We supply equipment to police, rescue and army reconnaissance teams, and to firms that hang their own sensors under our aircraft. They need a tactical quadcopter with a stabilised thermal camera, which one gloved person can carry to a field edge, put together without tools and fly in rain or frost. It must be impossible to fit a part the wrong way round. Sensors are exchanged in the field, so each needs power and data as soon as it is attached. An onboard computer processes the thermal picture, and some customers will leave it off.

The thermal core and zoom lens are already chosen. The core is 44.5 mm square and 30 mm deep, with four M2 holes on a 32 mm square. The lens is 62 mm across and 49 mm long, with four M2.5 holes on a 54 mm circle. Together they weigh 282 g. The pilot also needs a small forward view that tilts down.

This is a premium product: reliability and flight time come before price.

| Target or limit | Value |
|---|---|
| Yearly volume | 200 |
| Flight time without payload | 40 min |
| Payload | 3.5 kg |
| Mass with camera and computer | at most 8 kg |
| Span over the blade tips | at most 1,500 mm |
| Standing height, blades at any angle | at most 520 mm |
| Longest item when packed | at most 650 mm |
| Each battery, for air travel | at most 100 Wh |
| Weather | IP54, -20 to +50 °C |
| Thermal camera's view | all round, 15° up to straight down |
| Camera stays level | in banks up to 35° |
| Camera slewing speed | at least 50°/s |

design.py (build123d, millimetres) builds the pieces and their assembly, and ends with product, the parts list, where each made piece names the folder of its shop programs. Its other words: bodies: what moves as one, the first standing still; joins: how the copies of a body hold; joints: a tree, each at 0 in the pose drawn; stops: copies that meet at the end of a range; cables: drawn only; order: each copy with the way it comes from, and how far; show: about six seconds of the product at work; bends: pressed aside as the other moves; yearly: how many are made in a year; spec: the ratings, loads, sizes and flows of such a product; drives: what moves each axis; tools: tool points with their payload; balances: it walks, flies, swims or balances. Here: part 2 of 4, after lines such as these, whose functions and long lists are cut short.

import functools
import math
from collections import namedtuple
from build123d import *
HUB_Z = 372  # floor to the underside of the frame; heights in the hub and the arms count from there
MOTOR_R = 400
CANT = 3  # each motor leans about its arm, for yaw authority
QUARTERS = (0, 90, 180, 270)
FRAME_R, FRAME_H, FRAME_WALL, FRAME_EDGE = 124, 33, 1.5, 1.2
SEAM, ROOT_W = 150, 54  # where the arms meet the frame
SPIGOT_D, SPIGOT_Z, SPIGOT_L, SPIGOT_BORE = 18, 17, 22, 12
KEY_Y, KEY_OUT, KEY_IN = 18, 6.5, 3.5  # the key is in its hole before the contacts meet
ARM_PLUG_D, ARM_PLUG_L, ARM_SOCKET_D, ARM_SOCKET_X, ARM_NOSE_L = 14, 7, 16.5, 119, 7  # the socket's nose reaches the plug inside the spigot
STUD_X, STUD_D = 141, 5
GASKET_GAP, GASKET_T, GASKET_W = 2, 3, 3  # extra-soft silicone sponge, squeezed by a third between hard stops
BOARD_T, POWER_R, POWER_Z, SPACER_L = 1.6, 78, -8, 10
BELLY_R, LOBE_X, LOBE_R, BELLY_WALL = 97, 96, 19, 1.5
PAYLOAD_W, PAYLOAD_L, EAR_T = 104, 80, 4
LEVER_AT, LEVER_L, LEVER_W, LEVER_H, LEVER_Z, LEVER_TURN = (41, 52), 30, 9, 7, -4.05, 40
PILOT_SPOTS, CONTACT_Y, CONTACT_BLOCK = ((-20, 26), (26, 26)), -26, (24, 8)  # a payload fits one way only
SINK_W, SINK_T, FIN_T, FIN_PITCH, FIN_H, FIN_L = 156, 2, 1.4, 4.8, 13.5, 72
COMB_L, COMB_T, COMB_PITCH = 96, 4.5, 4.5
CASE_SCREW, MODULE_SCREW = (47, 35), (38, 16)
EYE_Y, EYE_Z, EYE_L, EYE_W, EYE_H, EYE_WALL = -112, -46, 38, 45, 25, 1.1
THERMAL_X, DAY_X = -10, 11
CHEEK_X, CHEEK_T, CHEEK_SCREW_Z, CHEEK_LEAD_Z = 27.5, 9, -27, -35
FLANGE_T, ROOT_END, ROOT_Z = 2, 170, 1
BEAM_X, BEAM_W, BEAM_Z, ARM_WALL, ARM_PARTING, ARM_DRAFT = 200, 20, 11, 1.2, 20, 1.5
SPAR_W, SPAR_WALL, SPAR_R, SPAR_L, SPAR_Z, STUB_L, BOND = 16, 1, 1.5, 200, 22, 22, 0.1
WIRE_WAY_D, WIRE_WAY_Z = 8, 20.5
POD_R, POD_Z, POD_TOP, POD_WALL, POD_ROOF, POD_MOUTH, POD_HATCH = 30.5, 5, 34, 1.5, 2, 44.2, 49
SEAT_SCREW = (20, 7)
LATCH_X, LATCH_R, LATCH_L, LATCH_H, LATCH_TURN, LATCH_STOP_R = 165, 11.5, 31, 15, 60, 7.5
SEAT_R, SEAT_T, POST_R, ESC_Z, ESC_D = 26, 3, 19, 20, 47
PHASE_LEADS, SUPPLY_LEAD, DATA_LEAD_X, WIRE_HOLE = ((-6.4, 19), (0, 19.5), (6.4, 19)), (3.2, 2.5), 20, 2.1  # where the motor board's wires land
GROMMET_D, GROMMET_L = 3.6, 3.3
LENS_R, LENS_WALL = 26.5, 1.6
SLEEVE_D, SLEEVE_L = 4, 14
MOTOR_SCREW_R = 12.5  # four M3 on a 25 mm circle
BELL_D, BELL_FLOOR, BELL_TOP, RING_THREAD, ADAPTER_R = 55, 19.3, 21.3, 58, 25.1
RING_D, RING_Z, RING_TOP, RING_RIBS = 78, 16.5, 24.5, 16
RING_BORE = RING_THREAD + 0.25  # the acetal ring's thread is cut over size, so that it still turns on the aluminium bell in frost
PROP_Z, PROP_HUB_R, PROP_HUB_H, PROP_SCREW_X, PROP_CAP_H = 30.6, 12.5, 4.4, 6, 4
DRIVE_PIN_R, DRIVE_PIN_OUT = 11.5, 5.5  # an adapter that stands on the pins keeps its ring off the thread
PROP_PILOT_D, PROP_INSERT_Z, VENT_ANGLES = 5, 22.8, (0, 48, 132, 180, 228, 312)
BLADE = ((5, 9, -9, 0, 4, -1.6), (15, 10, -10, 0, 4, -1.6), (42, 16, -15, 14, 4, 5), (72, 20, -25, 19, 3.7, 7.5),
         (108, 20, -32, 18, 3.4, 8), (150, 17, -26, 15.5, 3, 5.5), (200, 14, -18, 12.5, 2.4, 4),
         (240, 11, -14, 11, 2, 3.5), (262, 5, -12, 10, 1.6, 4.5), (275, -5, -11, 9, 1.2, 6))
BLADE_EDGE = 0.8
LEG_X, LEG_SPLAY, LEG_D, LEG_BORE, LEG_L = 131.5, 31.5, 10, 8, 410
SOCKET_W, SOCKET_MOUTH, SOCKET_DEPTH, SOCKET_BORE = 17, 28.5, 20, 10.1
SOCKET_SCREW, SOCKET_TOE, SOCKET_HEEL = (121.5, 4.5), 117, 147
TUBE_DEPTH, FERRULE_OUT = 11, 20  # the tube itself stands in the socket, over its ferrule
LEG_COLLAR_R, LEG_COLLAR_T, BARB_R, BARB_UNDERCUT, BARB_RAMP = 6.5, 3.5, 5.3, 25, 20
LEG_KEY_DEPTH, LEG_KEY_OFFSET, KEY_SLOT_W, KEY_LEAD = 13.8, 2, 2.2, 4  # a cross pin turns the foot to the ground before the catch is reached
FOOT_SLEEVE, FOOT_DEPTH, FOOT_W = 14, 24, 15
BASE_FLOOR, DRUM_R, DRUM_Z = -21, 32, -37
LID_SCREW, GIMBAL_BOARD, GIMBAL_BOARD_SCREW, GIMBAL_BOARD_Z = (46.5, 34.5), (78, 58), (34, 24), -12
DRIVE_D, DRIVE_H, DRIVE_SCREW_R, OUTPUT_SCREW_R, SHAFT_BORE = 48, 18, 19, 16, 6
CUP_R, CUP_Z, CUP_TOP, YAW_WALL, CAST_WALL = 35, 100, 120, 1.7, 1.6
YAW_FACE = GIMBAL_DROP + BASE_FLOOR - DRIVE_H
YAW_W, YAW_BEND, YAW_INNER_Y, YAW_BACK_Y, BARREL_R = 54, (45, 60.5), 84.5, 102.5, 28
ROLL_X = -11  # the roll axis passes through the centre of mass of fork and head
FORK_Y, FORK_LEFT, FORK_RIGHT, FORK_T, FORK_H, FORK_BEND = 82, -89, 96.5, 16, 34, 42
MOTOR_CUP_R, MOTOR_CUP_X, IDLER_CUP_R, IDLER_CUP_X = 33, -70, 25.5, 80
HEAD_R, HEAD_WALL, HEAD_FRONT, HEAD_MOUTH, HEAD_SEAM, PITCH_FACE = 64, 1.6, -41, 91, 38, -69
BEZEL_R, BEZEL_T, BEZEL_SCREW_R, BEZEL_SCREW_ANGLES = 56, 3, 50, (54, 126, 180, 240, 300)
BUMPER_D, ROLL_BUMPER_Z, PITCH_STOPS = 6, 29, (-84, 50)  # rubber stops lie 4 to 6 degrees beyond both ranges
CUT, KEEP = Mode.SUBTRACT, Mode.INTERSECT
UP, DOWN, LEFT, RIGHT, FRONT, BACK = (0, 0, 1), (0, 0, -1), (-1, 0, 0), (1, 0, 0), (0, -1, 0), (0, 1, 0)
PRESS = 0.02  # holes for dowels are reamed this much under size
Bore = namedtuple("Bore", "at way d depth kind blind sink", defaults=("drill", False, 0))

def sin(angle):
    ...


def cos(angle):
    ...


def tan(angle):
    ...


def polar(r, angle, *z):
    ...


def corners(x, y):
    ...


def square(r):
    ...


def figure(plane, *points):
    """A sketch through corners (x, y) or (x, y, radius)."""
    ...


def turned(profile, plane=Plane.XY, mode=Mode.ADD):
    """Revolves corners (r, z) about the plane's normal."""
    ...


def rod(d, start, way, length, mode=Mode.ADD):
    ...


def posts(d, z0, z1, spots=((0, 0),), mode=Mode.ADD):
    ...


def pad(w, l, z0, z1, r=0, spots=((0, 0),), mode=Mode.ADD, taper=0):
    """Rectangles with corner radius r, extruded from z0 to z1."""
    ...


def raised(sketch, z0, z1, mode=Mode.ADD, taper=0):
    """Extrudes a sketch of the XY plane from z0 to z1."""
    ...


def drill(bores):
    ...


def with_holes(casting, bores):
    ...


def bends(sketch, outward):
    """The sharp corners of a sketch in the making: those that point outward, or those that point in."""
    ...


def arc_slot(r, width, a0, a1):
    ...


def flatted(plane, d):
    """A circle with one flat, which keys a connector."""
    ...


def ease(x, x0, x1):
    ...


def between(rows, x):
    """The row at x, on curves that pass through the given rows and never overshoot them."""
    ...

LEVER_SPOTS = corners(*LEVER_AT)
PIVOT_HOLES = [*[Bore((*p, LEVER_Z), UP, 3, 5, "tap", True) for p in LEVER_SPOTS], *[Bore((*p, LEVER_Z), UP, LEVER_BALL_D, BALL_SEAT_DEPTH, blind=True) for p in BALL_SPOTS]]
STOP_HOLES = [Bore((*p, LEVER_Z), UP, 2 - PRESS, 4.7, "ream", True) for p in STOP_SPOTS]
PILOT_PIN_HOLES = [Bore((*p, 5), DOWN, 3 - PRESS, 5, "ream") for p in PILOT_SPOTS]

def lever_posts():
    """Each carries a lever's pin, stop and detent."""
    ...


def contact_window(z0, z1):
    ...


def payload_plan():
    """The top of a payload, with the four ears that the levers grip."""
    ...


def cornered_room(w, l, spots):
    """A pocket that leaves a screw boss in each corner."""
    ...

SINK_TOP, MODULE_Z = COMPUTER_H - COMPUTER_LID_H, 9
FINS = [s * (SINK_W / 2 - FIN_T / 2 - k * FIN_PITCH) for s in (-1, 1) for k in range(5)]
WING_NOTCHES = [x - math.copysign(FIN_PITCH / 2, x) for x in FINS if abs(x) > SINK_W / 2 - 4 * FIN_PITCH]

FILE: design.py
SINK_SCREW_HOLES = [Bore((*p, 0), UP, 3.4, SINK_TOP, sink=7) for p in corners(*CASE_SCREW)]
SINK_HOLES = [Bore((*p, MODULE_Z), DOWN, 2.5, 5.2, "tap", True) for p in corners(*MODULE_SCREW)] + PILOT_PIN_HOLES


def make_heat_sink():
    """Floor of the computer; its underside, at z = 0, repeats the aircraft's payload face."""
    with BuildSketch() as plan:
        RectangleRounded(PAYLOAD_W, COMB_L, 3)
        Rectangle(SINK_W, FIN_L)
        RectangleRounded(SINK_W + 10, 20, 1)
        add(lever_posts())
        offset(amount=3.2)
        offset(amount=-3.2)
        with Locations(*[(k * COMB_PITCH, s * COMB_L / 2) for k in range(-6, 7) for s in (-1, 1)]):
            SlotCenterToCenter(8, 2.2, rotation=90, mode=CUT)
        with Locations(*[(x, s * FIN_L / 2) for x in WING_NOTCHES for s in (-1, 1)]):
            SlotCenterToCenter(8, 2.2, rotation=90, mode=CUT)
    with BuildPart() as sink:
        raised(plan.sketch, 0, COMB_T)
        pad(40, COMB_L, SINK_T, FIN_H, spots=[(s * (PAYLOAD_W / 2 + 20), 0) for s in (-1, 1)], mode=CUT)
        pad(PAYLOAD_W, PAYLOAD_L, 0, SINK_TOP, 3)
        pad(FIN_T, FIN_L, SINK_T, FIN_H, spots=[(x, 0) for x in FINS])
        raised(lever_posts(), LEVER_Z, 0)
        posts(LEVER_W - 2, 0, FIN_H, LEVER_SPOTS)
        pad(6, 20, 0, FIN_H, 1, [(s * (SINK_W / 2 + 2), 0) for s in (-1, 1)])
        # hollow fin boxes under the wings
        pad(20, 50, -18, 0, 2, [(s * (SINK_W / 2 - 10), 0) for s in (-1, 1)])
        pad(8.1, 47, -18, 0, 3.2, [(s * (SINK_W / 2 - 10) + t * 4.65, 0) for s, t in corners(1, 1)], CUT)
        raised(cornered_room(PAYLOAD_W - 2.6, PAYLOAD_L - 2.6, corners(*CASE_SCREW)), SINK_T, SINK_TOP, CUT)
        posts(6, SINK_T, MODULE_Z, corners(*MODULE_SCREW))
        pad(26, 22, SINK_T, SINK_T + 1.5, 2)
        posts(7, SINK_T, 5, PILOT_SPOTS)
        contact_window(0, SINK_T)
        drill(SINK_SCREW_HOLES + SINK_HOLES + PIVOT_HOLES + STOP_HOLES)
    return sink.part


# ================================================================ forward camera, about its tilt axis
def eye_body(inset):
    r, front = EYE_H / 2 - inset, 2 - EYE_L
    with BuildPart() as body:
        with BuildSketch(Plane.YZ):
            Circle(r)
            Rectangle(-front, 2 * r, align=(Align.MAX, Align.CENTER))
        extrude(amount=EYE_W / 2 - inset, both=True)
        fillet([e for e in body.edges() if abs(e.center().X) > 1 and e.center().Y > front + 1], 3 - inset)
    return body.part


def make_camera_body():
    wall_x = EYE_W / 2 - EYE_WALL
    with BuildPart() as body:
        add(eye_body(0))
        add(eye_body(EYE_WALL), mode=CUT)
        rod(9, (-wall_x, 0, 0), (1, 0, 0), 2)
        rod(6.3, (-EYE_W, 0, 0), (1, 0, 0), EYE_W, CUT)
        rod(8.6, (0, 0, 0), (1, 0, 0), EYE_W, CUT)
    return body.part


def make_camera_face():
    with BuildPart() as face:
        with BuildSketch(Plane.XZ.offset(EYE_L - 2)):
            RectangleRounded(EYE_W, EYE_H, 3)
        extrude(amount=2)
        fillet(face.edges().group_by(Axis.Y)[0], 1)
        with BuildSketch(Plane.XZ.offset(EYE_L - 2)):
            RectangleRounded(EYE_W - 2 * EYE_WALL - 0.3, EYE_H - 2 * EYE_WALL - 0.3, 1.9)
        extrude(amount=-2)
        rod(18.2, (THERMAL_X, -EYE_L, 0), (0, 1, 0), 4, CUT)
        rod(13.2, (DAY_X, -EYE_L, 0), (0, 1, 0), 4, CUT)
    return face.part


def cheek():
    """From the tilt axis to the pad on the belly, with a spigot that clocks it."""
    back, screw_z, lead_z = -BELLY_R - EYE_Y, CHEEK_SCREW_Z - EYE_Z, CHEEK_LEAD_Z - EYE_Z
    extrude(figure(Plane.YZ, (-7, -7, 6.9), (5, -7, 4), (back, lead_z - 4), (back, screw_z + 3.5), (back - 3, screw_z + 3.5), (back - 3, screw_z - 4), (-7, lead_z, 5)), CHEEK_T / 2, both=True)
    rod(4.8, (0, back, lead_z), (0, 1, 0), 8)
    rod(2.8, (0, back - 3, screw_z), (0, 1, 0), 3, CUT)
    return back, lead_z


def make_lead_cheek():
    with BuildPart() as part:
        back, lead_z = cheek()
        rod(6, (CHEEK_T / 2, 0, 0), (1, 0, 0), 3.6)
        # way for the camera's lead
        extrude(figure(Plane.YZ, (-2, -2.5), (5, -2.5), (back - 1.5, lead_z - 3), (back - 1.5, lead_z + 2), (3, lead_z), (-2, 3)), CHEEK_T / 2 - 1.3, both=True, mode=CUT)
        rod(3.6, (0, 0, 0), (1, 0, 0), CHEEK_T, CUT)
        rod(2.8, (0, back - 3, lead_z), (0, 1, 0), 11, CUT)
    return part.part


def make_motor_cheek():
    with BuildPart() as part:
        cheek()
        rod(2.3, (-CHEEK_T / 2, 0, 0), (1, 0, 0), CHEEK_T, CUT)
        rod(4.6, (CHEEK_T / 2 - 4, 0, 0), (1, 0, 0), 4, CUT)
    return part.part


# ================================================================ arm, along X from the centre of the hub
SHELL_X = SEAM + FLANGE_T
PLUG_TOP = FRAME_H - ARM_WALL - 0.15


def arm_row(x):
    """Half width, underside and corner radius of the arm at x."""
    narrow, flare = ease(x, ROOT_END, BEAM_X), ease(x, MOTOR_R - 50, MOTOR_R) * 1.6
    rise = ease(x, 2 * SHELL_X - BEAM_X - 16, BEAM_X + 16) * 2 - 1
    return ROOT_W / 2 - (ROOT_W - BEAM_W) / 2 * narrow + 6 * flare ** 2, ROOT_Z + (BEAM_Z - ROOT_Z) * rise - 3 * flare ** 2, 3 + 2 * narrow


def arm_section(x, side, wall):
    """Half of the section, run on 2 mm past the parting."""
    half, bottom, radius = arm_row(x)
    half -= wall * math.hypot(1, arm_row(x + 0.5)[0] - arm_row(x - 0.5)[0])
    far, near = (FRAME_H - wall if side > 0 else bottom + wall), ARM_PARTING - side * (2 + wall)
    y_far, y_near = (half - side * (z - ARM_PARTING) * sin(ARM_DRAFT) for z in (far, near))
    points = [(-y_near, near), (y_near, near), (y_far, far, radius - wall), (-y_far, far, radius - wall)]
    return figure(Plane.YZ.offset(x), *points[::side])


@functools.cache
def arm_body(side, wall=0):
    """The upper (1) or lower (-1) half of arm and pod; with wall, the room inside it."""
    root, tip = [SHELL_X + 4 * k for k in range(17)], [MOTOR_R - 50 + 4.5 * k for k in range(7)]
    pod_wall, roof = (wall / ARM_WALL * t for t in (POD_WALL, POD_ROOF))
    far, near = (POD_TOP - roof if side > 0 else POD_Z + pod_wall), ARM_PARTING - side * (2.5 + wall)
    r_far, r_near = (POD_R - pod_wall - side * (z - ARM_PARTING) * sin(ARM_DRAFT) for z in (far, near))
    with BuildPart() as body:
        loft([arm_section(x, side, wall) for x in root])
        loft([arm_section(x, side, wall) for x in (root[-1], tip[0])])
        loft([arm_section(x, side, wall) for x in tip])
        turned([(0, near), (r_near, near), (r_far, far, 3.6 - pod_wall), (0, far)], Plane((MOTOR_R, 0, 0)))
    return body.part


SADDLES = [BEAM_X + 20 + 26 * k for k in range(6)]
ROOT_RIBS, PLUG_LOW = (-18, -6, 6, 18), arm_row(ROOT_END)[1] + ARM_WALL + 0.3


def arm_shell(side):
    add(arm_body(side))
    add(arm_body(side, ARM_WALL), mode=CUT)
    # saddles set both halves on the spar, and gauge the adhesive that fills the gap between them
    for x in SADDLES:
        floor, half, far = SPAR_Z + side * (SPAR_W / 2 + BOND), SPAR_W / 2 + BOND / 2, ARM_PARTING + side * SPAR_W
        with BuildPart() as saddle:
            extrude(arm_section(x, side, ARM_WALL / 2), 1, both=True)
            extrude(figure(Plane.XZ, (x - 0.45, ARM_PARTING), (x + 0.45, ARM_PARTING), (x + 0.65, far), (x - 0.65, far)), BEAM_W, both=True, mode=KEEP)
            extrude(figure(Plane.YZ.offset(x), (-half - 0.2, ARM_PARTING), (half + 0.2, ARM_PARTING), (half, floor), (-half, floor)), 1, both=True, mode=CUT)
        add(saddle.part)
    split(bisect_by=Plane.XY.offset(ARM_PARTING), keep=Keep.TOP if side > 0 else Keep.BOTTOM)


def pod_mouth():
    """Its two flats clock the motor seat by its posts."""
    with BuildSketch() as mouth:
        with Locations((MOTOR_R, 0)):
            Circle(POD_MOUTH / 2)
            Rectangle(2 * POST_R * cos(45) + 6.2, POD_MOUTH, mode=KEEP)
    return mouth.sketch


def make_upper_arm_shell():
    with BuildPart() as shell:
        arm_shell(1)
        raised(pod_mouth(), POD_TOP - 3, POD_TOP, CUT)
        posts(2.3, POD_TOP - 3, POD_TOP, [(MOTOR_R + x, y) for x, y in corners(*SEAT_SCREW)], CUT)
        posts(6.4, FRAME_H - 3, FRAME_H + 1, [(LATCH_X, 0)], CUT)
        posts(3.4, FRAME_H - 3, FRAME_H + 1, [(LATCH_X - LATCH_STOP_R, 0)], CUT)
    return shell.part


def make_lower_arm_shell():
    top, end = PLUG_LOW - BOND, ROOT_END - 1
    with BuildPart() as shell:
        arm_shell(-1)
        for y in ROOT_RIBS:  # they bring the sloping floor up to the root block
            with BuildPart(mode=Mode.ADD):
                pad(end - SHELL_X - 1, 0.9, top, ROOT_Z, spots=[((SHELL_X + 1 + end) / 2, y)], taper=-1)
                add(arm_body(-1, ARM_WALL / 2), mode=KEEP)
        posts(POD_HATCH, POD_Z, POD_Z + 3, [(MOTOR_R, 0)], CUT)
    return shell.part


SPIGOT_FIT, SPIGOT_CHAMFER, STUB_W = SPIGOT_D - 0.04, 0.6, SPAR_W - 2 * SPAR_WALL - 2 * BOND
ARM_PLUG_X = SEAM - SPIGOT_L + ARM_NOSE_L  # the plug's face
ROOT_END_HOLES = [Bore((ARM_PLUG_X + ARM_PLUG_L, 0, SPIGOT_Z), RIGHT, SPIGOT_BORE, LATCH_X - 5 - ARM_PLUG_X - ARM_PLUG_L, blind=True),
                  *[Bore((SEAM, s * KEY_Y, SPIGOT_Z), RIGHT, 3 - PRESS, KEY_IN + 0.7, "ream", True) for s in (-1, 1)]]
ROOT_WIRE_HOLES = [Bore((ROOT_END + STUB_L, 0, WIRE_WAY_Z), LEFT, WIRE_WAY_D, ROOT_END + STUB_L - SEAM, blind=True)]
ROOT_TOP_HOLES = [Bore((LATCH_X, 0, PLUG_TOP), DOWN, 4, 8.5, "tap"), Bore((LATCH_X - LATCH_STOP_R, 0, PLUG_TOP), DOWN, 3 - PRESS, 8.5, "ream")]


def make_root_block():
    """Its stub is bonded into the spar and its body into the shells; the spigot carries the bending, and a dowel the twist."""
    middle, spigot = (PLUG_TOP + PLUG_LOW) / 2, Plane((0, 0, SPIGOT_Z), x_dir=DOWN, z_dir=RIGHT)
    tip, r, pocket = SEAM - SPIGOT_L, SPIGOT_FIT / 2, (16.2, PLUG_TOP - PLUG_LOW - 2.4)
    with BuildPart() as block:
        with BuildSketch(Plane.YZ.offset(SEAM)):
            with Locations((0, (FRAME_H + ROOT_Z) / 2)):
                RectangleRounded(ROOT_W, FRAME_H - ROOT_Z, 2.5)
        extrude(amount=FLANGE_T)
        with BuildSketch(Plane.YZ.offset(SHELL_X)):
            with Locations((0, middle)):
                RectangleRounded(ROOT_W - 2 * ARM_WALL - 0.8, PLUG_TOP - PLUG_LOW, 2)
        extrude(amount=ROOT_END - SHELL_X)
        with BuildSketch(Plane.YZ.offset(ROOT_END)):
            with Locations((0, SPAR_Z)):
                RectangleRounded(STUB_W, STUB_W, 1)
        extrude(amount=STUB_L)
        # the pockets are deeper above the key's holes, which stay blind
        for low, floor in ((middle - pocket[1] / 2, SEAM + 5.6), (SPIGOT_Z + 2.3, SHELL_X)):
            high = middle + pocket[1] / 2
            with BuildSketch(Plane.YZ.offset(ROOT_END)):
                with Locations(*[(s * 16.1, (low + high) / 2) for s in (-1, 1)]):
                    RectangleRounded(pocket[0], high - low, 4.2)
            extrude(amount=floor - ROOT_END, mode=CUT)
        turned([(0, tip), (r - SPIGOT_CHAMFER, tip), (r, tip + SPIGOT_CHAMFER), (r, SEAM), (0, SEAM)], spigot)
        extrude(flatted(spigot.offset(tip), ARM_PLUG_D), ARM_NOSE_L + ARM_PLUG_L, mode=CUT)  # the plug lies against a shoulder and a flat
        drill(ROOT_END_HOLES + ROOT_WIRE_HOLES + ROOT_TOP_HOLES)
    return block.part


LATCH_BORE = 6
LATCH_HOLES = [Bore((0, 0, 0), UP, LATCH_BORE, LATCH_H - 2.4, "ream")]


def make_arm_latch():
    """Swings about its pin and hooks over the stud on the frame. Its bore is reamed from the cam's flank, so that the shut arm has no end play."""
    width = STUD_D + 0.3
    reach = LATCH_X - STUD_X - 0.03 - (width - STUD_D) / 2
    with BuildPart() as latch:
        with BuildSketch() as plan:
            Circle(LATCH_R)
            Rectangle(LATCH_L, 2 * LATCH_R, align=(Align.MAX, Align.CENTER))
            fillet(plan.vertices().group_by(Axis.X)[0], 4)
        extrude(amount=LATCH_H)
        fillet(latch.edges().group_by(Axis.Z)[-1], 2)
        pad(5, 2 * LATCH_R - 5, LATCH_H - 1, LATCH_H + 1.5, 2, [(4.5 - LATCH_L, 0)])  # thumb rib
        pad(LATCH_L, 2 * LATCH_R, 0, 0.4, spots=[(-LATCH_R - LATCH_L / 2, 0)], mode=CUT)
        with BuildSketch():  # the slot's mouth draws the arm home
            add(arc_slot(reach, width, 140, 181))
            SlotArc(Edge.make_three_point_arc(polar(reach + 2, 140), polar(reach + 0.8, 156), polar(reach - 0.05, 174)), width)
        extrude(amount=6.5, mode=CUT)
        raised(arc_slot(LATCH_STOP_R, 3.3, 181.1 - LATCH_TURN, 178.9), 0, 4, CUT)  # the stop pin runs here
        pad(7, 2 * LATCH_R - 4, 0, LATCH_H - 2, 1.5, [(-15.5, 0)], CUT)
        posts(18.6, LATCH_H - 2.4, LATCH_H, mode=CUT)
        drill(LATCH_HOLES)
    return latch.part


PIN_SHOULDER, PIN_HEAD = PLUG_TOP - FRAME_H, LATCH_H - 0.8
LATCH_PIN = [(0, PIN_SHOULDER - 6.5), (1.5, PIN_SHOULDER - 6.5), (2, PIN_SHOULDER - 6), (2, PIN_SHOULDER - 1.5), (1.5, PIN_SHOULDER - 1.5), (1.5, PIN_SHOULDER),
             (LATCH_BORE / 2 - 0.025, PIN_SHOULDER), (LATCH_BORE / 2 - 0.025, PIN_HEAD), (9, PIN_HEAD), (9, PIN_HEAD + 2.2), (8.2, PIN_HEAD + 3), (0, PIN_HEAD + 3)]
LATCH_PIN_HOLES = [Bore((0, s * 5.5, PIN_HEAD + 3), DOWN, 2, 1.6, blind=True) for s in (-1, 1)]  # for a pin spanner


def make_latch_pin():
    with BuildPart() as pin:
        turned(LATCH_PIN)
        drill(LATCH_PIN_HOLES)
    return pin.part


SEAT_FACE = Pos(0, 0, SEAT_T) * Rot(CANT, 0, 0)
SEAT_POST_HOLES = [Bore((*p, ESC_Z - POD_TOP), UP, 2.5, 6.5, "tap", True) for p in square(POST_R)]
SEAT_WAYS = [Bore((*p, 0), UP, d, 5) for p, d in [((0, 0), 12), *[(p, GROMMET_D) for p in PHASE_LEADS]]]
SEAT_ROOF_HOLES = [Bore((*p, 0), UP, 2, 3.5, "tap") for p in corners(*SEAT_SCREW)]
SEAT_SCREW_HOLES = [Bore(tuple((SEAT_FACE * Pos(x, y, -(SEAT_T + y * sin(CANT)) / cos(CANT))).position), (0, -sin(CANT), cos(CANT)), 3.4, 4.5, sink=6.9)
                    for x, y in [polar(MOTOR_SCREW_R, a) for a in QUARTERS]]


def make_motor_seat():
    """A wedge that cants the motor; turned half round, it serves the other hand."""
    with BuildPart() as seat:
        posts(2 * SEAT_R, 0, 2 * SEAT_T)
        split(bisect_by=Plane(SEAT_FACE), keep=Keep.BOTTOM)
        posts(6, ESC_Z - POD_TOP, 0, square(POST_R))
        drill(SEAT_POST_HOLES + SEAT_WAYS + SEAT_ROOF_HOLES + SEAT_SCREW_HOLES)
    return seat.part


def make_motor_board():
    x, y = SUPPLY_LEAD
    with BuildPart() as board:
        posts(ESC_D, 0, BOARD_T)
        posts(2.7, 0, BOARD_T, square(POST_R), CUT)
        posts(WIRE_HOLE, 0, BOARD_T, [(x, y), (-x, y), *PHASE_LEADS], CUT)
    return board.part


LENS_TOP, LENS_SEAT = POD_Z - 1.6, ESC_Z - BOARD_T - SLEEVE_L


def make_pod_lens():
    """Its four screws are drawn up on metal sleeves, so the plastic bears only the seal."""
    spigot = POD_HATCH / 2 - 0.15
    with BuildPart() as lens:
        turned([(0, 0), (LENS_R - 3, 0, 3), (LENS_R, LENS_TOP - 1), (LENS_R, LENS_TOP), (spigot, LENS_TOP), (spigot - 0.1, POD_Z + 1.5),
                (spigot - 1.3, POD_Z + 1.5), (spigot - 1.6, LENS_WALL, 1), (0, LENS_WALL)])
        for x, y in square(POST_R):
            turned([(0, 1), (4.6, 1), (4.5, LENS_SEAT + LENS_WALL), (0, LENS_SEAT + LENS_WALL)], Plane((x, y, 0)))
            turned([(0, 0), (3.25, 0), (3.15, LENS_SEAT), (SLEEVE_D / 2 + 0.04, LENS_SEAT), (SLEEVE_D / 2 + 0.08, LENS_SEAT + LENS_WALL), (0, LENS_SEAT + LENS_WALL)], Plane((x, y, 0)), CUT)
    return lens.part


# ================================================================ rotor
# the inner rings of the bearings are pressed (k5), with a sleeve between them; the outer rings slip in and are bonded
MOTOR_BASE = [(7.9, 0), (15, 0), (15.5, 0.5), (15.5, 4.5), (15, 5), (10.5, 5), (10.5, 7), (9.5, 7), (9.5, 14.6), (9.1, 15), (6.5, 15), (6.5, 14), (7.51, 14), (7.51, 0.4)]
MOTOR_BASE_HOLES = [Bore(polar(MOTOR_SCREW_R, a, 0), UP, 3, 5, "tap") for a in QUARTERS]
MOTOR_SPACER = [(6.4, 0), (7.45, 0), (7.45, 4), (6.4, 4)]
MOTOR_SLEEVE = [(3.05, 0), (4.1, 0), (4.1, 4), (3.05, 4)]
PILOT_R, PILOT_TOP = PROP_PILOT_D / 2 - 0.015, PROP_Z + PROP_HUB_H - 0.4
MOTOR_SHAFT = [(0, -2.5), (2.6, -2.5), (3.003, -2.1), (3.003, -0.75), (2, -0.75), (2, 0), (3.003, 0), (3.003, 14), (3.015, 14.3), (3.015, BELL_FLOOR),
               (3.75, BELL_FLOOR), (3.75, BELL_FLOOR + 1), (PILOT_R, BELL_FLOOR + 1), (PILOT_R, PILOT_TOP - 1.5), (PILOT_R - 0.8, PILOT_TOP), (0, PILOT_TOP)]
BELL = [(3, 14), (4.4, 14), (4.4, 15.2), (5.5, 16.3), (25.95, 16.3), (25.95, 17.5), (RING_THREAD / 2 - 0.6, 17.5), (RING_THREAD / 2, 18.1), (RING_THREAD / 2, BELL_TOP - 0.6),
        (RING_THREAD / 2 - 0.6, BELL_TOP), (ADAPTER_R + 0.4, BELL_TOP), (ADAPTER_R + 0.1, BELL_TOP - 0.3), (ADAPTER_R + 0.1, BELL_FLOOR), (3, BELL_FLOOR)]
DRIVE_PIN_SPOTS, PROP_SCREW_SPOTS = [(0, s * DRIVE_PIN_R) for s in (-1, 1)], [(s * PROP_SCREW_X, 0) for s in (-1, 1)]
BELL_HOLES = [*[Bore(polar(16, a, BELL_FLOOR), DOWN, 11, 3) for a in VENT_ANGLES], *[Bore((*p, BELL_FLOOR), DOWN, 3 - PRESS, 3, "ream") for p in DRIVE_PIN_SPOTS]]
ADAPTER = [(PROP_PILOT_D / 2, PROP_INSERT_Z), (9, PROP_INSERT_Z), (9, BELL_FLOOR), (ADAPTER_R - 0.5, BELL_FLOOR), (ADAPTER_R, BELL_FLOOR + 0.5), (ADAPTER_R, RING_TOP - 2), (22.5, RING_TOP - 2),
           (22.5, RING_TOP - 0.5), (PROP_HUB_R + 2, RING_TOP + 0.5), (PROP_HUB_R, PROP_Z), (PROP_PILOT_D / 2, PROP_Z)]

ADAPTER_HOLES = [*[Bore((*p, PROP_Z), DOWN, 4, PROP_Z - PROP_INSERT_Z) for p in PROP_SCREW_SPOTS],
                 *[Bore((*p, BELL_FLOOR), UP, 3.2, DRIVE_PIN_OUT + 0.3, blind=True, sink=4.2) for p in DRIVE_PIN_SPOTS],
                 *[Bore(polar(17.5, a, BELL_FLOOR), UP, 8, 9) for a in VENT_ANGLES]]  # the windings' cooling air leaves here
LOCK_RING = [(RING_BORE / 2 + 0.5, RING_Z), (RING_D / 2 - 0.6, RING_Z), (RING_D / 2, RING_Z + 0.6), (RING_D / 2, RING_TOP - 1.2), (RING_D / 2 - 1.2, RING_TOP), (23.5, RING_TOP), (23, RING_TOP - 0.5),
             (23, RING_TOP - 2), (RING_BORE / 2 + 0.3, RING_TOP - 2), (RING_BORE / 2 + 0.3, RING_TOP - 3.5), (RING_BORE / 2, RING_TOP - 3.5), (RING_BORE / 2, RING_Z + 0.5)]
PROP_CAP = [(0, 0), (10.5, 0), (10.5, PROP_CAP_H - 1), (9.5, PROP_CAP_H), (0, PROP_CAP_H)]
PROP_CAP_HOLES = [Bore((*p, PROP_CAP_H), DOWN, 3.2, PROP_CAP_H) for p in PROP_SCREW_SPOTS]


def round_piece(profile, holes=()):
    with BuildPart() as piece:
        turned(profile)
        if holes:
            drill(holes)
    return piece.part


def make_motor_base():
    return round_piece(MOTOR_BASE, MOTOR_BASE_HOLES)


def make_motor_spacer():
    """Between the outer rings of the two bearings."""
    return round_piece(MOTOR_SPACER)


def make_motor_sleeve():
    """Between the inner rings: it takes the press force past the balls."""
    return round_piece(MOTOR_SLEEVE)


def make_motor_shaft():
    """Pressed into the bell."""
    return round_piece(MOTOR_SHAFT)


def make_motor_bell():
    return round_piece(BELL, BELL_HOLES)


def make_left_hand_bell():
    """For the clockwise rotors: it takes only their propellers, and a start tightens the ring."""
    return make_motor_bell()


def make_prop_adapter():
    return round_piece(ADAPTER, ADAPTER_HOLES)


def make_prop_cap():
    return round_piece(PROP_CAP, PROP_CAP_HOLES)


def make_lock_ring():
    """Screws onto the bell by hand and holds the adapter down; pins carry the torque, and a squeezed O-ring keeps it from running loose."""
    step = 360 / RING_RIBS
    with BuildPart() as ring:
        turned(LOCK_RING)
        with BuildSketch(Plane.XY.offset(RING_Z)):
            with PolarLocations(0, RING_RIBS):
                add(arc_slot(RING_D / 2 + 1.2, 5, -step / 4, step / 4))
        extrude(amount=RING_TOP - RING_Z, mode=CUT)
    return ring.part


def make_left_hand_lock_ring():
    return make_lock_ring()


def blade_edges(r, hand):
    """Leading and trailing edge (y, z) at radius r, and the thickness between them."""
    _, lead, trail, angle, thick, lift = between(BLADE, r)
    z = PROP_HUB_H / 2 + lift
    return (hand * lead, z), (hand * trail, z - (lead - trail) * tan(angle)), thick


def blade_section(r, hand):
    (y0, z0), (y1, z1), thick = blade_edges(r, hand)
    back = [(y0 + (y1 - y0) * t, z0 + (z1 - z0) * t + BLADE_EDGE / 2 + (thick - BLADE_EDGE) * h) for t, h in ((0, 0), (0.1, 0.62), (0.32, 1), (0.66, 0.68), (1, 0))]
    with BuildSketch(Plane.YZ.offset(r)) as section:
        with BuildLine():
            Spline(*back)
            Polyline(back[-1], (y1, z1 - BLADE_EDGE / 2), (y0, z0 - BLADE_EDGE / 2), back[0])
        make_face()
    return section.sketch


BLADE_STATIONS = [BLADE[0][0] + k * (BLADE[-1][0] - BLADE[0][0]) / 27 for k in range(28)]


PROP_HOLES = [Bore((0, 0, PROP_HUB_H), DOWN, PROP_PILOT_D, PROP_HUB_H + 9, "ream")]  # opens the moulded hub, and fits the shaft's nose


def propeller(hand):
    """Balanced with its adapter on their pilot bore, to G6.3."""
    with BuildPart() as blade:
        loft([blade_section(r, hand) for r in BLADE_STATIONS])
    with BuildPart() as prop:
        turned([(0, 0), (PROP_HUB_R - 0.1, 0), (PROP_HUB_R, blade_edges(BLADE[0][0], hand)[0][1]), (PROP_HUB_R - 0.3, PROP_HUB_H - 1), (PROP_HUB_R - 1.5, PROP_HUB_H), (0, PROP_HUB_H)])
        with PolarLocations(0, 2):
            add(blade.part)
        for x in (-PROP_SCREW_X, PROP_SCREW_X):
            turned([(0, 0), (1.7, 0), (1.6, PROP_HUB_H), (0, PROP_HUB_H)], Plane((x, 0, 0)), CUT)
        turned([(0, 2), (1.9, 2), (2.1, PROP_HUB_H), (0, PROP_HUB_H)], mode=CUT)
    return prop.part


def make_anticlockwise_propeller():
    return with_holes(propeller(1), PROP_HOLES)


def make_clockwise_propeller():
    return with_holes(propeller(-1), PROP_HOLES)


# ================================================================ leg
def on_leg(along, out=0):
    """(x, z) of a point so far down the leg and so far outboard of its axis."""
    return LEG_X + along * sin(LEG_SPLAY) + out * cos(LEG_SPLAY), out * sin(LEG_SPLAY) - along * cos(LEG_SPLAY)


LEG_WAY = (sin(LEG_SPLAY), 0, -cos(LEG_SPLAY))
LEG_END = SOCKET_MOUTH - TUBE_DEPTH + LEG_L
LIP = on_leg(SOCKET_MOUTH, 7)
CATCH_LEAN = math.degrees(math.atan2(LIP[0] - SOCKET_HEEL, -LIP[1]))
CATCH_WAY = (cos(CATCH_LEAN), 0, sin(CATCH_LEAN))


def on_catch(along, out=0):
    """(x, z) of a point so far down the socket's outer face and so far off it."""
    return SOCKET_HEEL + along * sin(CATCH_LEAN) + out * cos(CATCH_LEAN), out * sin(CATCH_LEAN) - along * cos(CATCH_LEAN)


def upright(point):
    return point[0], 0, point[1]


LEG_KEY = on_leg(SOCKET_MOUTH - LEG_KEY_DEPTH, -LEG_KEY_OFFSET)
SOCKET_HOLES = [Bore((LEG_KEY[0], -SOCKET_W / 2, LEG_KEY[1]), BACK, 2 - PRESS, SOCKET_W, "ream"),
                Bore(upright(on_leg(SOCKET_MOUTH)), tuple(-v for v in LEG_WAY), SOCKET_BORE, SOCKET_DEPTH + 1, "ream", True, 10.8),
                Bore(upright(on_catch(4.5)), tuple(-v for v in CATCH_WAY), 2, 4.6, "tap", True),
                *[Bore((SOCKET_SCREW[0], s * SOCKET_SCREW[1], 0), DOWN, 3.4, 4) for s in (-1, 1)]]


def make_leg_socket():
    with BuildPart() as socket:
        extrude(figure(Plane.XZ, (SOCKET_TOE, 0), (SOCKET_TOE, -4), (SOCKET_TOE + 9.5, -4, 2.1), (SOCKET_TOE + 9.5, -13, 6), (*on_leg(SOCKET_MOUTH, -9), 1), LIP, (SOCKET_HEEL, 0)), SOCKET_W / 2, both=True)
        drill(SOCKET_HOLES)
    return socket.part


def make_leg_catch():
    """A leaf whose barb hooks into the hollow back of the leg's collar: a pull draws it in, and a thumb lifts it out."""
    room, hook = LEG_COLLAR_R + 0.3, LEG_COLLAR_T + 0.15 - (LEG_COLLAR_R - BARB_R) * tan(BARB_UNDERCUT)
    land = hook + 0.6
    end = land + (room + 0.4 - BARB_R) / tan(BARB_RAMP)
    with BuildPart() as catch:
        extrude(figure(Plane.XZ, on_catch(1.5), on_catch(8), on_catch(8, 0.4), on_leg(SOCKET_MOUTH + 0.4, 7.4), on_leg(SOCKET_MOUTH + hook, 7), on_leg(SOCKET_MOUTH + hook, BARB_R - 0.4),
                       on_leg(SOCKET_MOUTH + land, BARB_R - 0.4), on_leg(SOCKET_MOUTH + end, room), on_leg(SOCKET_MOUTH + end, 10), on_leg(SOCKET_MOUTH, 9.2), on_catch(8, 1.9), on_catch(8, 2.2),
                       on_catch(1.5, 2.2)), SOCKET_W / 2 - 1, both=True)
        turned([(0, 0), (room, 0), (room, hook + (room - BARB_R) * tan(BARB_UNDERCUT)), (BARB_R, hook), (BARB_R, land), (room + 0.4, end), (0, end)],
               Plane(upright(on_leg(SOCKET_MOUTH)), x_dir=BACK, z_dir=LEG_WAY), CUT)
        for along in (1, 4, 7):  # grip ribs
            x, z = on_leg(SOCKET_MOUTH + along, 9.2 + 0.8 * along / end)
            rod(1.4, (x, -5, z), BACK, 10)
        rod(2.3, upright(on_catch(4.5)), CATCH_WAY, 3, CUT)
    return catch.part


FERRULE_BORE, FERRULE_FLOOR, KEY_SLOT_END = 5, 2, 1.4 - LEG_KEY_DEPTH
FERRULE = [(0, -SOCKET_DEPTH), (LEG_D / 2 - 0.8, -SOCKET_DEPTH), (LEG_D / 2, 0.8 - SOCKET_DEPTH), (LEG_D / 2, -TUBE_DEPTH), (LEG_BORE / 2 - 0.07, -TUBE_DEPTH),
           (LEG_BORE / 2 - 0.07, FERRULE_OUT - 3), (LEG_BORE / 2 - 0.6, FERRULE_OUT), (0, FERRULE_OUT)]
COLLAR_BORE = LEG_D + 0.1
LEG_COLLAR = [(COLLAR_BORE / 2, 0), (LEG_COLLAR_R - 0.4, 0), (LEG_COLLAR_R, 0.4 / tan(BARB_RAMP)), (LEG_COLLAR_R, LEG_COLLAR_T),
              (COLLAR_BORE / 2, LEG_COLLAR_T - (LEG_COLLAR_R - COLLAR_BORE / 2) * tan(BARB_UNDERCUT))]


def make_leg_ferrule():
    """Plugs the tube against crushing."""
    foot, wide = -SOCKET_DEPTH, KEY_LEAD * tan(30)
    with BuildPart() as ferrule:
        turned(FERRULE)
        pad(KEY_SLOT_W, LEG_D, foot, KEY_SLOT_END, spots=[(LEG_KEY_OFFSET, 0)], mode=CUT)
        extrude(figure(Plane.XZ, (LEG_KEY_OFFSET - wide, foot), (LEG_KEY_OFFSET + wide, foot), (LEG_KEY_OFFSET, foot + KEY_LEAD)), LEG_D, both=True, mode=CUT)
        drill([Bore((0, 0, FERRULE_OUT), DOWN, FERRULE_BORE, FERRULE_OUT - FERRULE_FLOOR, blind=True)])
    return ferrule.part


def make_leg_collar():
    return round_piece(LEG_COLLAR)


def make_foot():
    """The origin is the end of the leg tube."""
    floor = -HUB_Z - on_leg(LEG_END)[1]
    way = Plane((0, 0, 0), x_dir=(0, 1, 0), z_dir=tuple(-v for v in LEG_WAY))
    with BuildPart() as foot:
        turned([(0, -4.5), (FOOT_SLEEVE / 2, -4.5, 4), (FOOT_SLEEVE / 2, FOOT_DEPTH, 0.8), (0, FOOT_DEPTH)], way)
        extrude(figure(Plane.XZ, (-23, floor + 3), (0, floor + 3), (-12, 18), (-17, 15)), 2.5, both=True)
        with BuildPart() as sole:
            pad(30, FOOT_W, floor, floor + 5, 6, [(-9, 0)])
            fillet(sole.edges().filter_by(Plane.XY), 1.5)
        turned([(0, 0), (LEG_D / 2 + 0.03, 0), (LEG_D / 2 + 0.03, FOOT_DEPTH), (0, FOOT_DEPTH)], way, CUT)
    return foot.part


# ================================================================ gimbal drive, the same on all three axes
# the inner rings of the bearings are pressed (k5) and clamped on a sleeve; the outer rings slip in and are bonded
DRIVE_BASE = [(9.9, 0), (DRIVE_D / 2 - 0.4, 0), (DRIVE_D / 2, 0.4), (DRIVE_D / 2, 3.3), (12.5, 3.3), (12.5, 5.5), (11.5, 5.5), (11.5, 12.6), (11.1, 13), (8.5, 13), (8.5, 12), (9.51, 12), (9.51, 0.4)]
DRIVE_LEAD, ENCODER_X = (-15.5, 0), 12.8
DRIVE_BASE_HOLES = [*[Bore((*p, 0), UP, 2.5, 3.3, "tap") for p in square(DRIVE_SCREW_R)], Bore((*DRIVE_LEAD, 0), UP, GROMMET_D, 3.3)]
DRIVE_SPACER = [(8.4, 0), (9.45, 0), (9.45, 2), (8.4, 2)]
DRIVE_SLEEVE = [(5.05, 0), (6.2, 0), (6.2, 2), (5.05, 2)]
NUT_H = 3.5
DRIVE_ROTOR = [(SHAFT_BORE / 2, -NUT_H), (4.5, -NUT_H), (5, 0.5 - NUT_H), (5, -0.4), (4.4, -0.4), (4.4, 0.9), (5.003, 0.9), (5.003, 12), (6.3, 12), (6.3, 13.6), (22.45, 13.6), (22.45, 15),
               (DRIVE_D / 2, 15), (DRIVE_D / 2, DRIVE_H - 0.4), (DRIVE_D / 2 - 0.4, DRIVE_H), (5.9, DRIVE_H), (5.9, DRIVE_H + 1.1), (5.5, DRIVE_H + 1.5), (SHAFT_BORE / 2, DRIVE_H + 1.5)]
DRIVE_ROTOR_HOLES = [*[Bore((*p, DRIVE_H), DOWN, 2.5, 4.4, "tap") for p in square(OUTPUT_SCREW_R)], *[Bore(polar(14.5, a, DRIVE_H), DOWN, 11, 4.4) for a in QUARTERS]]
EAR_IN, PIN_HEX = -1 - 1.25 * HEAD_WALL, 5  # the inside of the head's right ear, from the idler bearing
PITCH_PIN = [(PIN_HEX / 2, EAR_IN - 1.5), (8, EAR_IN - 1.5), (8, EAR_IN), (5.003, EAR_IN), (5.003, 4.1), (4.4, 4.1), (4.4, 5.4), (5, 5.4), (5, 8), (4.5, 8.5), (PIN_HEX / 2, 8.5)]

# each drive stands on its base; z points to its output
YAW_DRIVE = Plane((0, 0, YAW_FACE + DRIVE_H), x_dir=(1, 0, 0), z_dir=DOWN)
ROLL_DRIVE = Plane((ROLL_X, FORK_Y + DRIVE_H, 0), x_dir=(1, 0, 0), z_dir=(0, -1, 0))
PITCH_DRIVE = Plane((PITCH_FACE - DRIVE_H, 0, 0), x_dir=(0, 0, 1), z_dir=(1, 0, 0))


def on_drive(drive, spots, z):
    return [tuple(drive.from_local_coords((*p, z))) for p in spots]


def drive_window(drive, depth):
    """Room behind a drive for its nut, encoder and leads."""
    with BuildSketch(drive) as window:
        Circle(8.7)
        SlotOverall(40, 10)
        fillet(bends(window, False), 1)
    extrude(window.sketch, -depth, mode=CUT)


def make_drive_base():
    return round_piece(DRIVE_BASE, DRIVE_BASE_HOLES)


def make_drive_spacer():
    return round_piece(DRIVE_SPACER)


def make_drive_sleeve():
    return round_piece(DRIVE_SLEEVE)


def make_drive_rotor():
    return round_piece(DRIVE_ROTOR, DRIVE_ROTOR_HOLES)


def make_pitch_pin():
    """A key in its hexagon holds it while the nut clamps ear and bearing."""
    with BuildPart() as pin:
        turned(PITCH_PIN)
        with BuildSketch():
            RegularPolygon(PIN_HEX / 2, 6, major_radius=False)
        extrude(amount=10, both=True, mode=CUT)
    return pin.part


# ================================================================ gimbal
LID_T = 1
LID_Z = -GASKET_GAP - LID_T
# on the gimbal board: the holes that the yaw drive's leads come up through, and the sockets
YAW_LEAD_HOLES, SLIP_RING_HOLE = [DRIVE_LEAD, (ENCODER_X, 0)], 12
GIMBAL_SOCKETS = {"yaw motor": (DRIVE_LEAD[0], 7.5), "yaw encoder": (ENCODER_X, 7.5), "drives": (0, -11.5), "head": (0, 11.5), "payload": (0, -19.5)}
BASE_HOLES = [*[Bore((*p, LID_Z), DOWN, 2.5, 5, "tap", True) for p in corners(*LID_SCREW)],
              *[Bore((*p, GIMBAL_BOARD_Z), DOWN, 2.5, 5.4, "tap", True) for p in corners(*GIMBAL_BOARD_SCREW)],
              *[Bore((*p, BASE_FLOOR + 2), DOWN, 2.8, 2) for p in square(DRIVE_SCREW_R)]]


def make_gimbal_base():
    with BuildPart() as base:
        raised(payload_plan(), -EAR_T, 0)
        pad(PAYLOAD_W, PAYLOAD_L, -12, 0, 3)
        pad(PAYLOAD_W - 14, PAYLOAD_L - 8, BASE_FLOOR, -12, 5)
        posts(2 * DRUM_R, DRUM_Z, BASE_FLOOR)
        # rooms for lid, board and yaw drive
        pad(PAYLOAD_W - 2.6, PAYLOAD_L - 2.6, LID_Z, 0, 3.4, mode=CUT)
        raised(cornered_room(PAYLOAD_W - 5, PAYLOAD_L - 5, corners(*LID_SCREW)), -10.5, 0, CUT)
        pad(PAYLOAD_W - 18, PAYLOAD_L - 11, BASE_FLOOR + 2, 0, 4.2, mode=CUT)
        with BuildSketch(Plane.XY.offset(BASE_FLOOR + 2)):
            with Locations(*corners(*GIMBAL_BOARD_SCREW)):
                Circle(2.75)
        extrude(amount=GIMBAL_BOARD_Z - BASE_FLOOR - 2)
        posts(2 * DRUM_R - 3, DRUM_Z, BASE_FLOOR, mode=CUT)
        drive_window(Plane((0, 0, BASE_FLOOR), x_dir=(1, 0, 0), z_dir=DOWN), 2)
        drill(BASE_HOLES)
    return base.part


def make_gimbal_lid():
    with BuildPart() as lid:
        pad(PAYLOAD_W - 3.2, PAYLOAD_L - 3.2, 0, LID_T, 3.2)
        contact_window(0, LID_T)
        posts(3.2, 0, LID_T, PILOT_SPOTS, CUT)
        posts(2.8, 0, LID_T, corners(*LID_SCREW), CUT)
    return lid.part


def make_gimbal_board():
    with BuildPart() as board:
        pad(*GIMBAL_BOARD, 0, BOARD_T, 4)
        posts(2.7, 0, BOARD_T, corners(*GIMBAL_BOARD_SCREW), CUT)
        posts(SLIP_RING_HOLE, 0, BOARD_T, mode=CUT)
        posts(6, 0, BOARD_T, YAW_LEAD_HOLES, CUT)
    return board.part


def yaw_band(inner, outer, width, top_y, foot_z, mode=Mode.ADD):
    """The bent arm between two radii about its bend, from top_y at the cup down to foot_z."""
    y, z = YAW_BEND
    extrude(figure(Plane.YZ, (top_y, z + inner), (y + inner, z + inner, inner), (y + inner, foot_z), (y + outer, foot_z), (y + outer, z + outer, outer), (top_y, z + outer)), width / 2, both=True, mode=mode)


YAW_INNER, YAW_OUTER = YAW_INNER_Y - YAW_BEND[0], YAW_BACK_Y - YAW_BEND[0]
YAW_COVER_T, YAW_LEAD_Z, YAW_ROOF_Y = 1.5, 37, 80
YAW_COVER_SCREWS = [*[((s * 28, 0, CUP_Z + YAW_COVER_T), UP) for s in (-1, 1)], *[((s * 21.5, YAW_INNER_Y + YAW_COVER_T, 40), (0, 1, 0)) for s in (-1, 1)]]
YAW_ARM_HOLES = [*[Bore(p, DOWN, d, YAW_WALL) for spots, d in ((square(OUTPUT_SCREW_R), 2.8), ([(0, 0)], 12)) for p in on_drive(YAW_DRIVE, spots, DRIVE_H)],
                 *[Bore(p, (0, -1, 0), 2.8, 2.5) for p in on_drive(ROLL_DRIVE, square(DRIVE_SCREW_R), -2.5)],
                 *[Bore(at, way, 2, 5.5, "tap", True) for at, way in YAW_COVER_SCREWS],
                 Bore((ROLL_X, FORK_Y + 1, ROLL_BUMPER_Z), BACK, 3, 7, "tap", True),
                 *[Bore(polar(CUP_R, a, YAW_FACE + 1), polar(-1, a, 0), 2, 3) for a in (30, 150)]]  # drain the cup
YAW_FOOT_Z, BUMPER_BOSS_D = 16, 6.5


def yaw_arm_casting():
    """A channel, open toward the head."""
    with BuildPart() as room:
        yaw_band(YAW_INNER - 1, YAW_OUTER - YAW_WALL, YAW_W - 2 * YAW_WALL, 10, 0)
        posts(2 * CUP_R, YAW_FACE - YAW_WALL, CUP_TOP, mode=CUT)
        posts(2 * (CUP_R - YAW_WALL), CUP_Z - 1, YAW_FACE - YAW_WALL)
        rod(2 * BARREL_R, (ROLL_X, FORK_Y, 0), BACK, 30, CUT)
        rod(BUMPER_BOSS_D, (ROLL_X, FORK_Y, ROLL_BUMPER_Z), BACK, 30, CUT)
        pad(YAW_W, 60, 0, YAW_FOOT_Z, spots=[(0, FORK_Y)], mode=CUT)
        pad(YAW_W, 20, CUP_Z, CUP_TOP, spots=[(0, YAW_ROOF_Y + 10)], mode=CUT)
        for (x, y, z), way in YAW_COVER_SCREWS:
            with BuildSketch(Plane((x + math.copysign(4, x), y, z), x_dir=(1, 0, 0), z_dir=way)):
                SlotCenterToCenter(8, 5.5)
            extrude(amount=20, mode=CUT)
    with BuildPart() as arm:
        posts(2 * CUP_R, CUP_Z, CUP_TOP)
        yaw_band(YAW_INNER, YAW_OUTER, YAW_W, 10, YAW_FOOT_Z - YAW_WALL)
        for d, z in ((2 * BARREL_R, 0), (BUMPER_BOSS_D, ROLL_BUMPER_Z)):
            rod(d, (ROLL_X, FORK_Y + 1, z), BACK, YAW_BACK_Y - FORK_Y - 1)
        add(room.part, mode=CUT)
        posts(2 * (CUP_R - YAW_WALL), YAW_FACE, CUP_TOP, mode=CUT)
        rod(DRIVE_D + 3, (ROLL_X, FORK_Y, 0), BACK, DRIVE_H, CUT)
        drive_window(ROLL_DRIVE, 3)
        with BuildSketch(Plane.XZ.offset(-YAW_BACK_Y)):
            with Locations((0, YAW_LEAD_Z)):
                RectangleRounded(10, 14, 3)
        extrude(amount=3, mode=CUT)
    return arm.part


def make_yaw_arm():
    return with_holes(yaw_arm_casting(), YAW_ARM_HOLES)


def make_yaw_cover():
    with BuildPart() as cover:
        yaw_band(YAW_INNER, YAW_INNER + YAW_COVER_T, YAW_W - 2 * YAW_WALL - 0.6, 10, YAW_FOOT_Z + 2)
        posts(2 * (CUP_R - YAW_WALL) - 0.6, CUP_Z, CUP_Z + YAW_COVER_T)
        for d, z in ((2 * BARREL_R + 0.6, YAW_COVER_T + 0.3), (BUMPER_BOSS_D + 0.6, ROLL_BUMPER_Z + YAW_COVER_T + 0.3)):
            rod(d, (ROLL_X, FORK_Y, z), BACK, 10, CUT)
        drill([Bore(at, tuple(-v for v in way), 2.3, YAW_COVER_T) for at, way in YAW_COVER_SCREWS])
    return cover.part


ROLL_CAP_H = 10


def make_roll_cap():
    """Covers the roll encoder and the loop of the leads."""
    back = Plane((0, YAW_BACK_Y, 0), x_dir=(-1, 0, 0), z_dir=(0, 1, 0))
    with BuildPart() as cap:
        for inset, mode in ((0, Mode.ADD), (1.6, CUT)):
            with BuildSketch(back) as plan:
                with Locations((-ROLL_X, 0)):
                    Circle(BARREL_R - 2 - inset)
                with Locations((0, YAW_LEAD_Z / 2 + 2)):
                    SlotCenterToCenter(YAW_LEAD_Z - 2, 18 - 2 * inset, rotation=90)
                fillet(bends(plan, False), 5 + inset)
            extrude(amount=ROLL_CAP_H - inset, mode=mode)
            if not inset:
                fillet(cap.edges().group_by(Axis.Y)[-1], 2)
        for at in on_drive(ROLL_DRIVE, square(DRIVE_SCREW_R), -2.5):
            rod(7.6, at, (0, 1, 0), ROLL_CAP_H - 1)
            rod(2.8, at, (0, 1, 0), ROLL_CAP_H, CUT)
            rod(5, Vector(at) + (0, 2.5, 0), (0, 1, 0), ROLL_CAP_H, CUT)
    return cap.part


def fork_band(inset, start_left, start_right):
    """The fork in plan, from its two ends round the back."""
    left, right, back, r, t = FORK_LEFT + inset, FORK_RIGHT - inset, FORK_Y - inset, FORK_BEND - inset, FORK_T - 2 * inset
    return figure(Plane.XY, (left, start_left), (left + t, start_left), (left + t, back - t, r - t), (right - t, back - t, r - t), (right - t, start_right), (right, start_right), (right, back, r), (left, back, r))


FORK_COVER_T, IDLER_SEAT_L = 1.5, 6
FORK_COVER_SPOTS = [(ROLL_X + s * 28, FORK_Y - FORK_T + 4.1) for s in (-1, 1)]
MOTOR_CAP_SPOTS = [polar(MOTOR_CUP_R - 4, a) for a in (60, 180, 300)]
IDLER_CAP_SPOTS = [polar(IDLER_CUP_R - 3.5, a) for a in (90, 180, 270)]
FORK_HOLES = [*[Bore(p, (0, -1, 0), d, CAST_WALL + 0.5) for spots, d in ((square(OUTPUT_SCREW_R), 2.8), ([(0, 0)], 12)) for p in on_drive(ROLL_DRIVE, spots, DRIVE_H)],
              *[Bore(p, (0, 1, 0), 5, CAST_WALL + 0.5) for p in on_drive(ROLL_DRIVE, square(OUTPUT_SCREW_R), DRIVE_H + FORK_T)],  # for the driver
              *[Bore((FORK_LEFT, *p), (1, 0, 0), 2.5, 6.8, "tap", True) for p in MOTOR_CAP_SPOTS],
              *[Bore((FORK_RIGHT, *p), (-1, 0, 0), 2, 5.5, "tap", True) for p in IDLER_CAP_SPOTS],
              *[Bore((IDLER_CUP_X + CAST_WALL, *p), (-1, 0, 0), 5.5, CAST_WALL) for p in square(OUTPUT_SCREW_R)[1:3]],  # for the driver
              Bore((IDLER_CUP_X + IDLER_SEAT_L, 0, 0), LEFT, 19.02, IDLER_SEAT_L, "ream"),  # the idler bearing floats here as the head grows
              *[Bore((*p, FORK_COVER_T - FORK_H / 2), UP, 2, 5.5, "tap", True) for p in FORK_COVER_SPOTS]]


def cup_room(x, depth, r, spots):
    """The inside of a side cup, less its screw bosses."""
    with BuildSketch(Plane.YZ.offset(x)) as room:
        Circle(r - CAST_WALL)
        with Locations(*spots):
            Circle(2.9, mode=CUT)
        fillet(bends(room, True), 1)
    extrude(room.sketch, depth, mode=CUT)


def fork_casting():
    """A channel, open below, between two cups."""
    with BuildPart() as fork:
        raised(fork_band(0, 10, 10), -FORK_H / 2, FORK_H / 2)
        fillet([e for e in fork.edges().group_by(Axis.Z)[-1] if e.center().Y > 11], 1.5)
        rod(2 * MOTOR_CUP_R, (FORK_LEFT, 0, 0), (1, 0, 0), MOTOR_CUP_X - FORK_LEFT)
        rod(2 * IDLER_CUP_R, (IDLER_CUP_X, 0, 0), (1, 0, 0), FORK_RIGHT - IDLER_CUP_X)
        rod(DRIVE_D + 2, (ROLL_X, FORK_Y - CAST_WALL, 0), BACK, CAST_WALL)
        raised(fork_band(CAST_WALL, MOTOR_CUP_R, IDLER_CUP_R), -FORK_H / 2, FORK_H / 2 - CAST_WALL, CUT)
        pad(5, 5.5, FORK_COVER_T - FORK_H / 2, FORK_H / 2 - 1, 1, [(x, y - 0.4) for x, y in FORK_COVER_SPOTS])
        cup_room(FORK_LEFT, MOTOR_CUP_X - FORK_LEFT - CAST_WALL, MOTOR_CUP_R, MOTOR_CAP_SPOTS)
        cup_room(FORK_RIGHT, IDLER_CUP_X - FORK_RIGHT + CAST_WALL, IDLER_CUP_R, IDLER_CAP_SPOTS)
        rod(DRIVE_D + 2, (MOTOR_CUP_X, 0, 0), (-1, 0, 0), CAST_WALL, CUT)
        rod(24, (IDLER_CUP_X, 0, 0), RIGHT, IDLER_SEAT_L)
        # the slot whose ends stop the head's bumper, and notches for the leads
        extrude(Plane.YZ.offset(IDLER_CUP_X) * arc_slot(OUTPUT_SCREW_R, BUMPER_D + 1, PITCH_STOPS[0] + 2, PITCH_STOPS[1] - 2), CAST_WALL, mode=CUT)
        pad(14, 8, -2.5, 2.5, spots=[(FORK_LEFT, MOTOR_CUP_R), (FORK_RIGHT, IDLER_CUP_R)], mode=CUT)
        rod(17, (IDLER_CUP_X, 0, 0), RIGHT, IDLER_SEAT_L, CUT)
    return fork.part


def make_fork():
    return with_holes(fork_casting(), FORK_HOLES)


def make_fork_cover():
    with BuildPart() as cover:
        raised(fork_band(CAST_WALL + 0.3, MOTOR_CUP_R + 0.3, IDLER_CUP_R + 0.3), 0, FORK_COVER_T)
        posts(2.3, 0, FORK_COVER_T, FORK_COVER_SPOTS, CUT)
    return cover.part


def cap_plan(r):
    """A disc with a tail over the notch for the leads."""
    with BuildSketch(Plane.YZ) as plan:
        Circle(r - 0.6)
        with Locations((r - 2, 0)):
            SlotCenterToCenter(10, 10)
        fillet(bends(plan, False), 3)
    return plan.sketch


MOTOR_CAP_H = 9


def make_motor_cap():
    """Carries the pitch drive in a pilot rim, and covers its encoder."""
    outer, seat = FORK_LEFT - MOTOR_CAP_H, PITCH_FACE - DRIVE_H
    with BuildPart() as cap:
        extrude(Pos(FORK_LEFT, 0, 0) * cap_plan(MOTOR_CUP_R), -2)
        turned([(0, outer), (25, outer, 3), (26, FORK_LEFT - 1), (25.8, seat + 2), (DRIVE_D / 2 + 0.4, seat + 2), (DRIVE_D / 2 + 0.1, seat + 1.5), (DRIVE_D / 2 + 0.1, seat), (0, seat)], Plane.YZ)
        drive_window(PITCH_DRIVE, seat - outer - 2)
        raised(figure(Plane.XY, (FORK_LEFT - 1, 22), (FORK_LEFT - 1, 37), (outer + 2, 27), (outer + 2, 22)), -4, 4)
        raised(figure(Plane.XY, (seat, 0), (seat, 34), (FORK_LEFT, 34), (outer + 3.5, 25), (outer + 3.5, 0)), -2.5, 2.5, CUT)
        for at in on_drive(PITCH_DRIVE, square(DRIVE_SCREW_R), 0):
            rod(2.8, at, (-1, 0, 0), 12, CUT)
            rod(5, Vector(at) - (7, 0, 0), (-1, 0, 0), 6, CUT)
        drill([Bore((FORK_LEFT, *p), (-1, 0, 0), 2.8, 2) for p in MOTOR_CAP_SPOTS])
    return cap.part


def make_idler_cap():
    with BuildPart() as cap:
        extrude(Pos(FORK_RIGHT, 0, 0) * cap_plan(IDLER_CUP_R), 1.5)
        chamfer(cap.edges().group_by(Axis.X)[-1], 0.6)
        drill([Bore((FORK_RIGHT, *p), (1, 0, 0), 2.3, 1.5) for p in IDLER_CAP_SPOTS])
    return cap.part


BEZEL_SPOTS = [polar(BEZEL_SCREW_R, a) for a in BEZEL_SCREW_ANGLES]
BEZEL = [(29, -9), (31, -9), (31.5, -8.5), (31.5, -6.5), (35.2, -4), (35.2, -1.2), (HEAD_MOUTH / 2 - 0.5, -1.2), (HEAD_MOUTH / 2 - 0.1, -0.8), (HEAD_MOUTH / 2 - 0.1, 0), (BEZEL_R, 0), (BEZEL_R, BEZEL_T - 1.2), (BEZEL_R - 1.2, BEZEL_T), (38, BEZEL_T), (34, 0.5), (33, -3.5), (27, -4.5), (27, -6), (29, -6)]
BEZEL_HOLES = [Bore((*p, BEZEL_T), DOWN, 2.2, BEZEL_T) for p in BEZEL_SPOTS]
BEZEL_SEAT = Plane.XZ.offset(-HEAD_FRONT)


@functools.cache
def head_body(wall=0):
    """A ball that fills out toward the bezel, with an ear at each side; with wall, the room inside it."""
    r, front = HEAD_R - wall, HEAD_FRONT + 1.5 * wall
    with BuildPart() as body:
        with BuildSketch():
            with BuildLine():
                CenterArc((0, 0), r, 0, 90)
                TangentArc((r, 0), (BEZEL_R - 0.7 * wall, front), tangent=(0, -1))
                Polyline((BEZEL_R - 0.7 * wall, front), (0, front), (0, r))
            make_face()
        revolve(axis=Axis.Y)
        turned([(0, -40), (36 - wall, -40), (36 - wall, -48), (27.5 - wall, -61, 8 + wall), (27.5 - wall, PITCH_FACE + 1.5 * wall), (0, PITCH_FACE + 1.5 * wall)], Plane.YZ)
        turned([(0, 40), (36 - wall, 40), (36 - wall, 49), (22 - wall, 67, 14 + wall), (22 - wall, IDLER_CUP_X - 1 - 1.25 * wall), (0, IDLER_CUP_X - 1 - 1.25 * wall)], Plane.YZ)
    return body.part


HEAD_HOLES = [Bore((IDLER_CUP_X, 0, 0), LEFT, 10.02, -EAR_IN, "ream")]
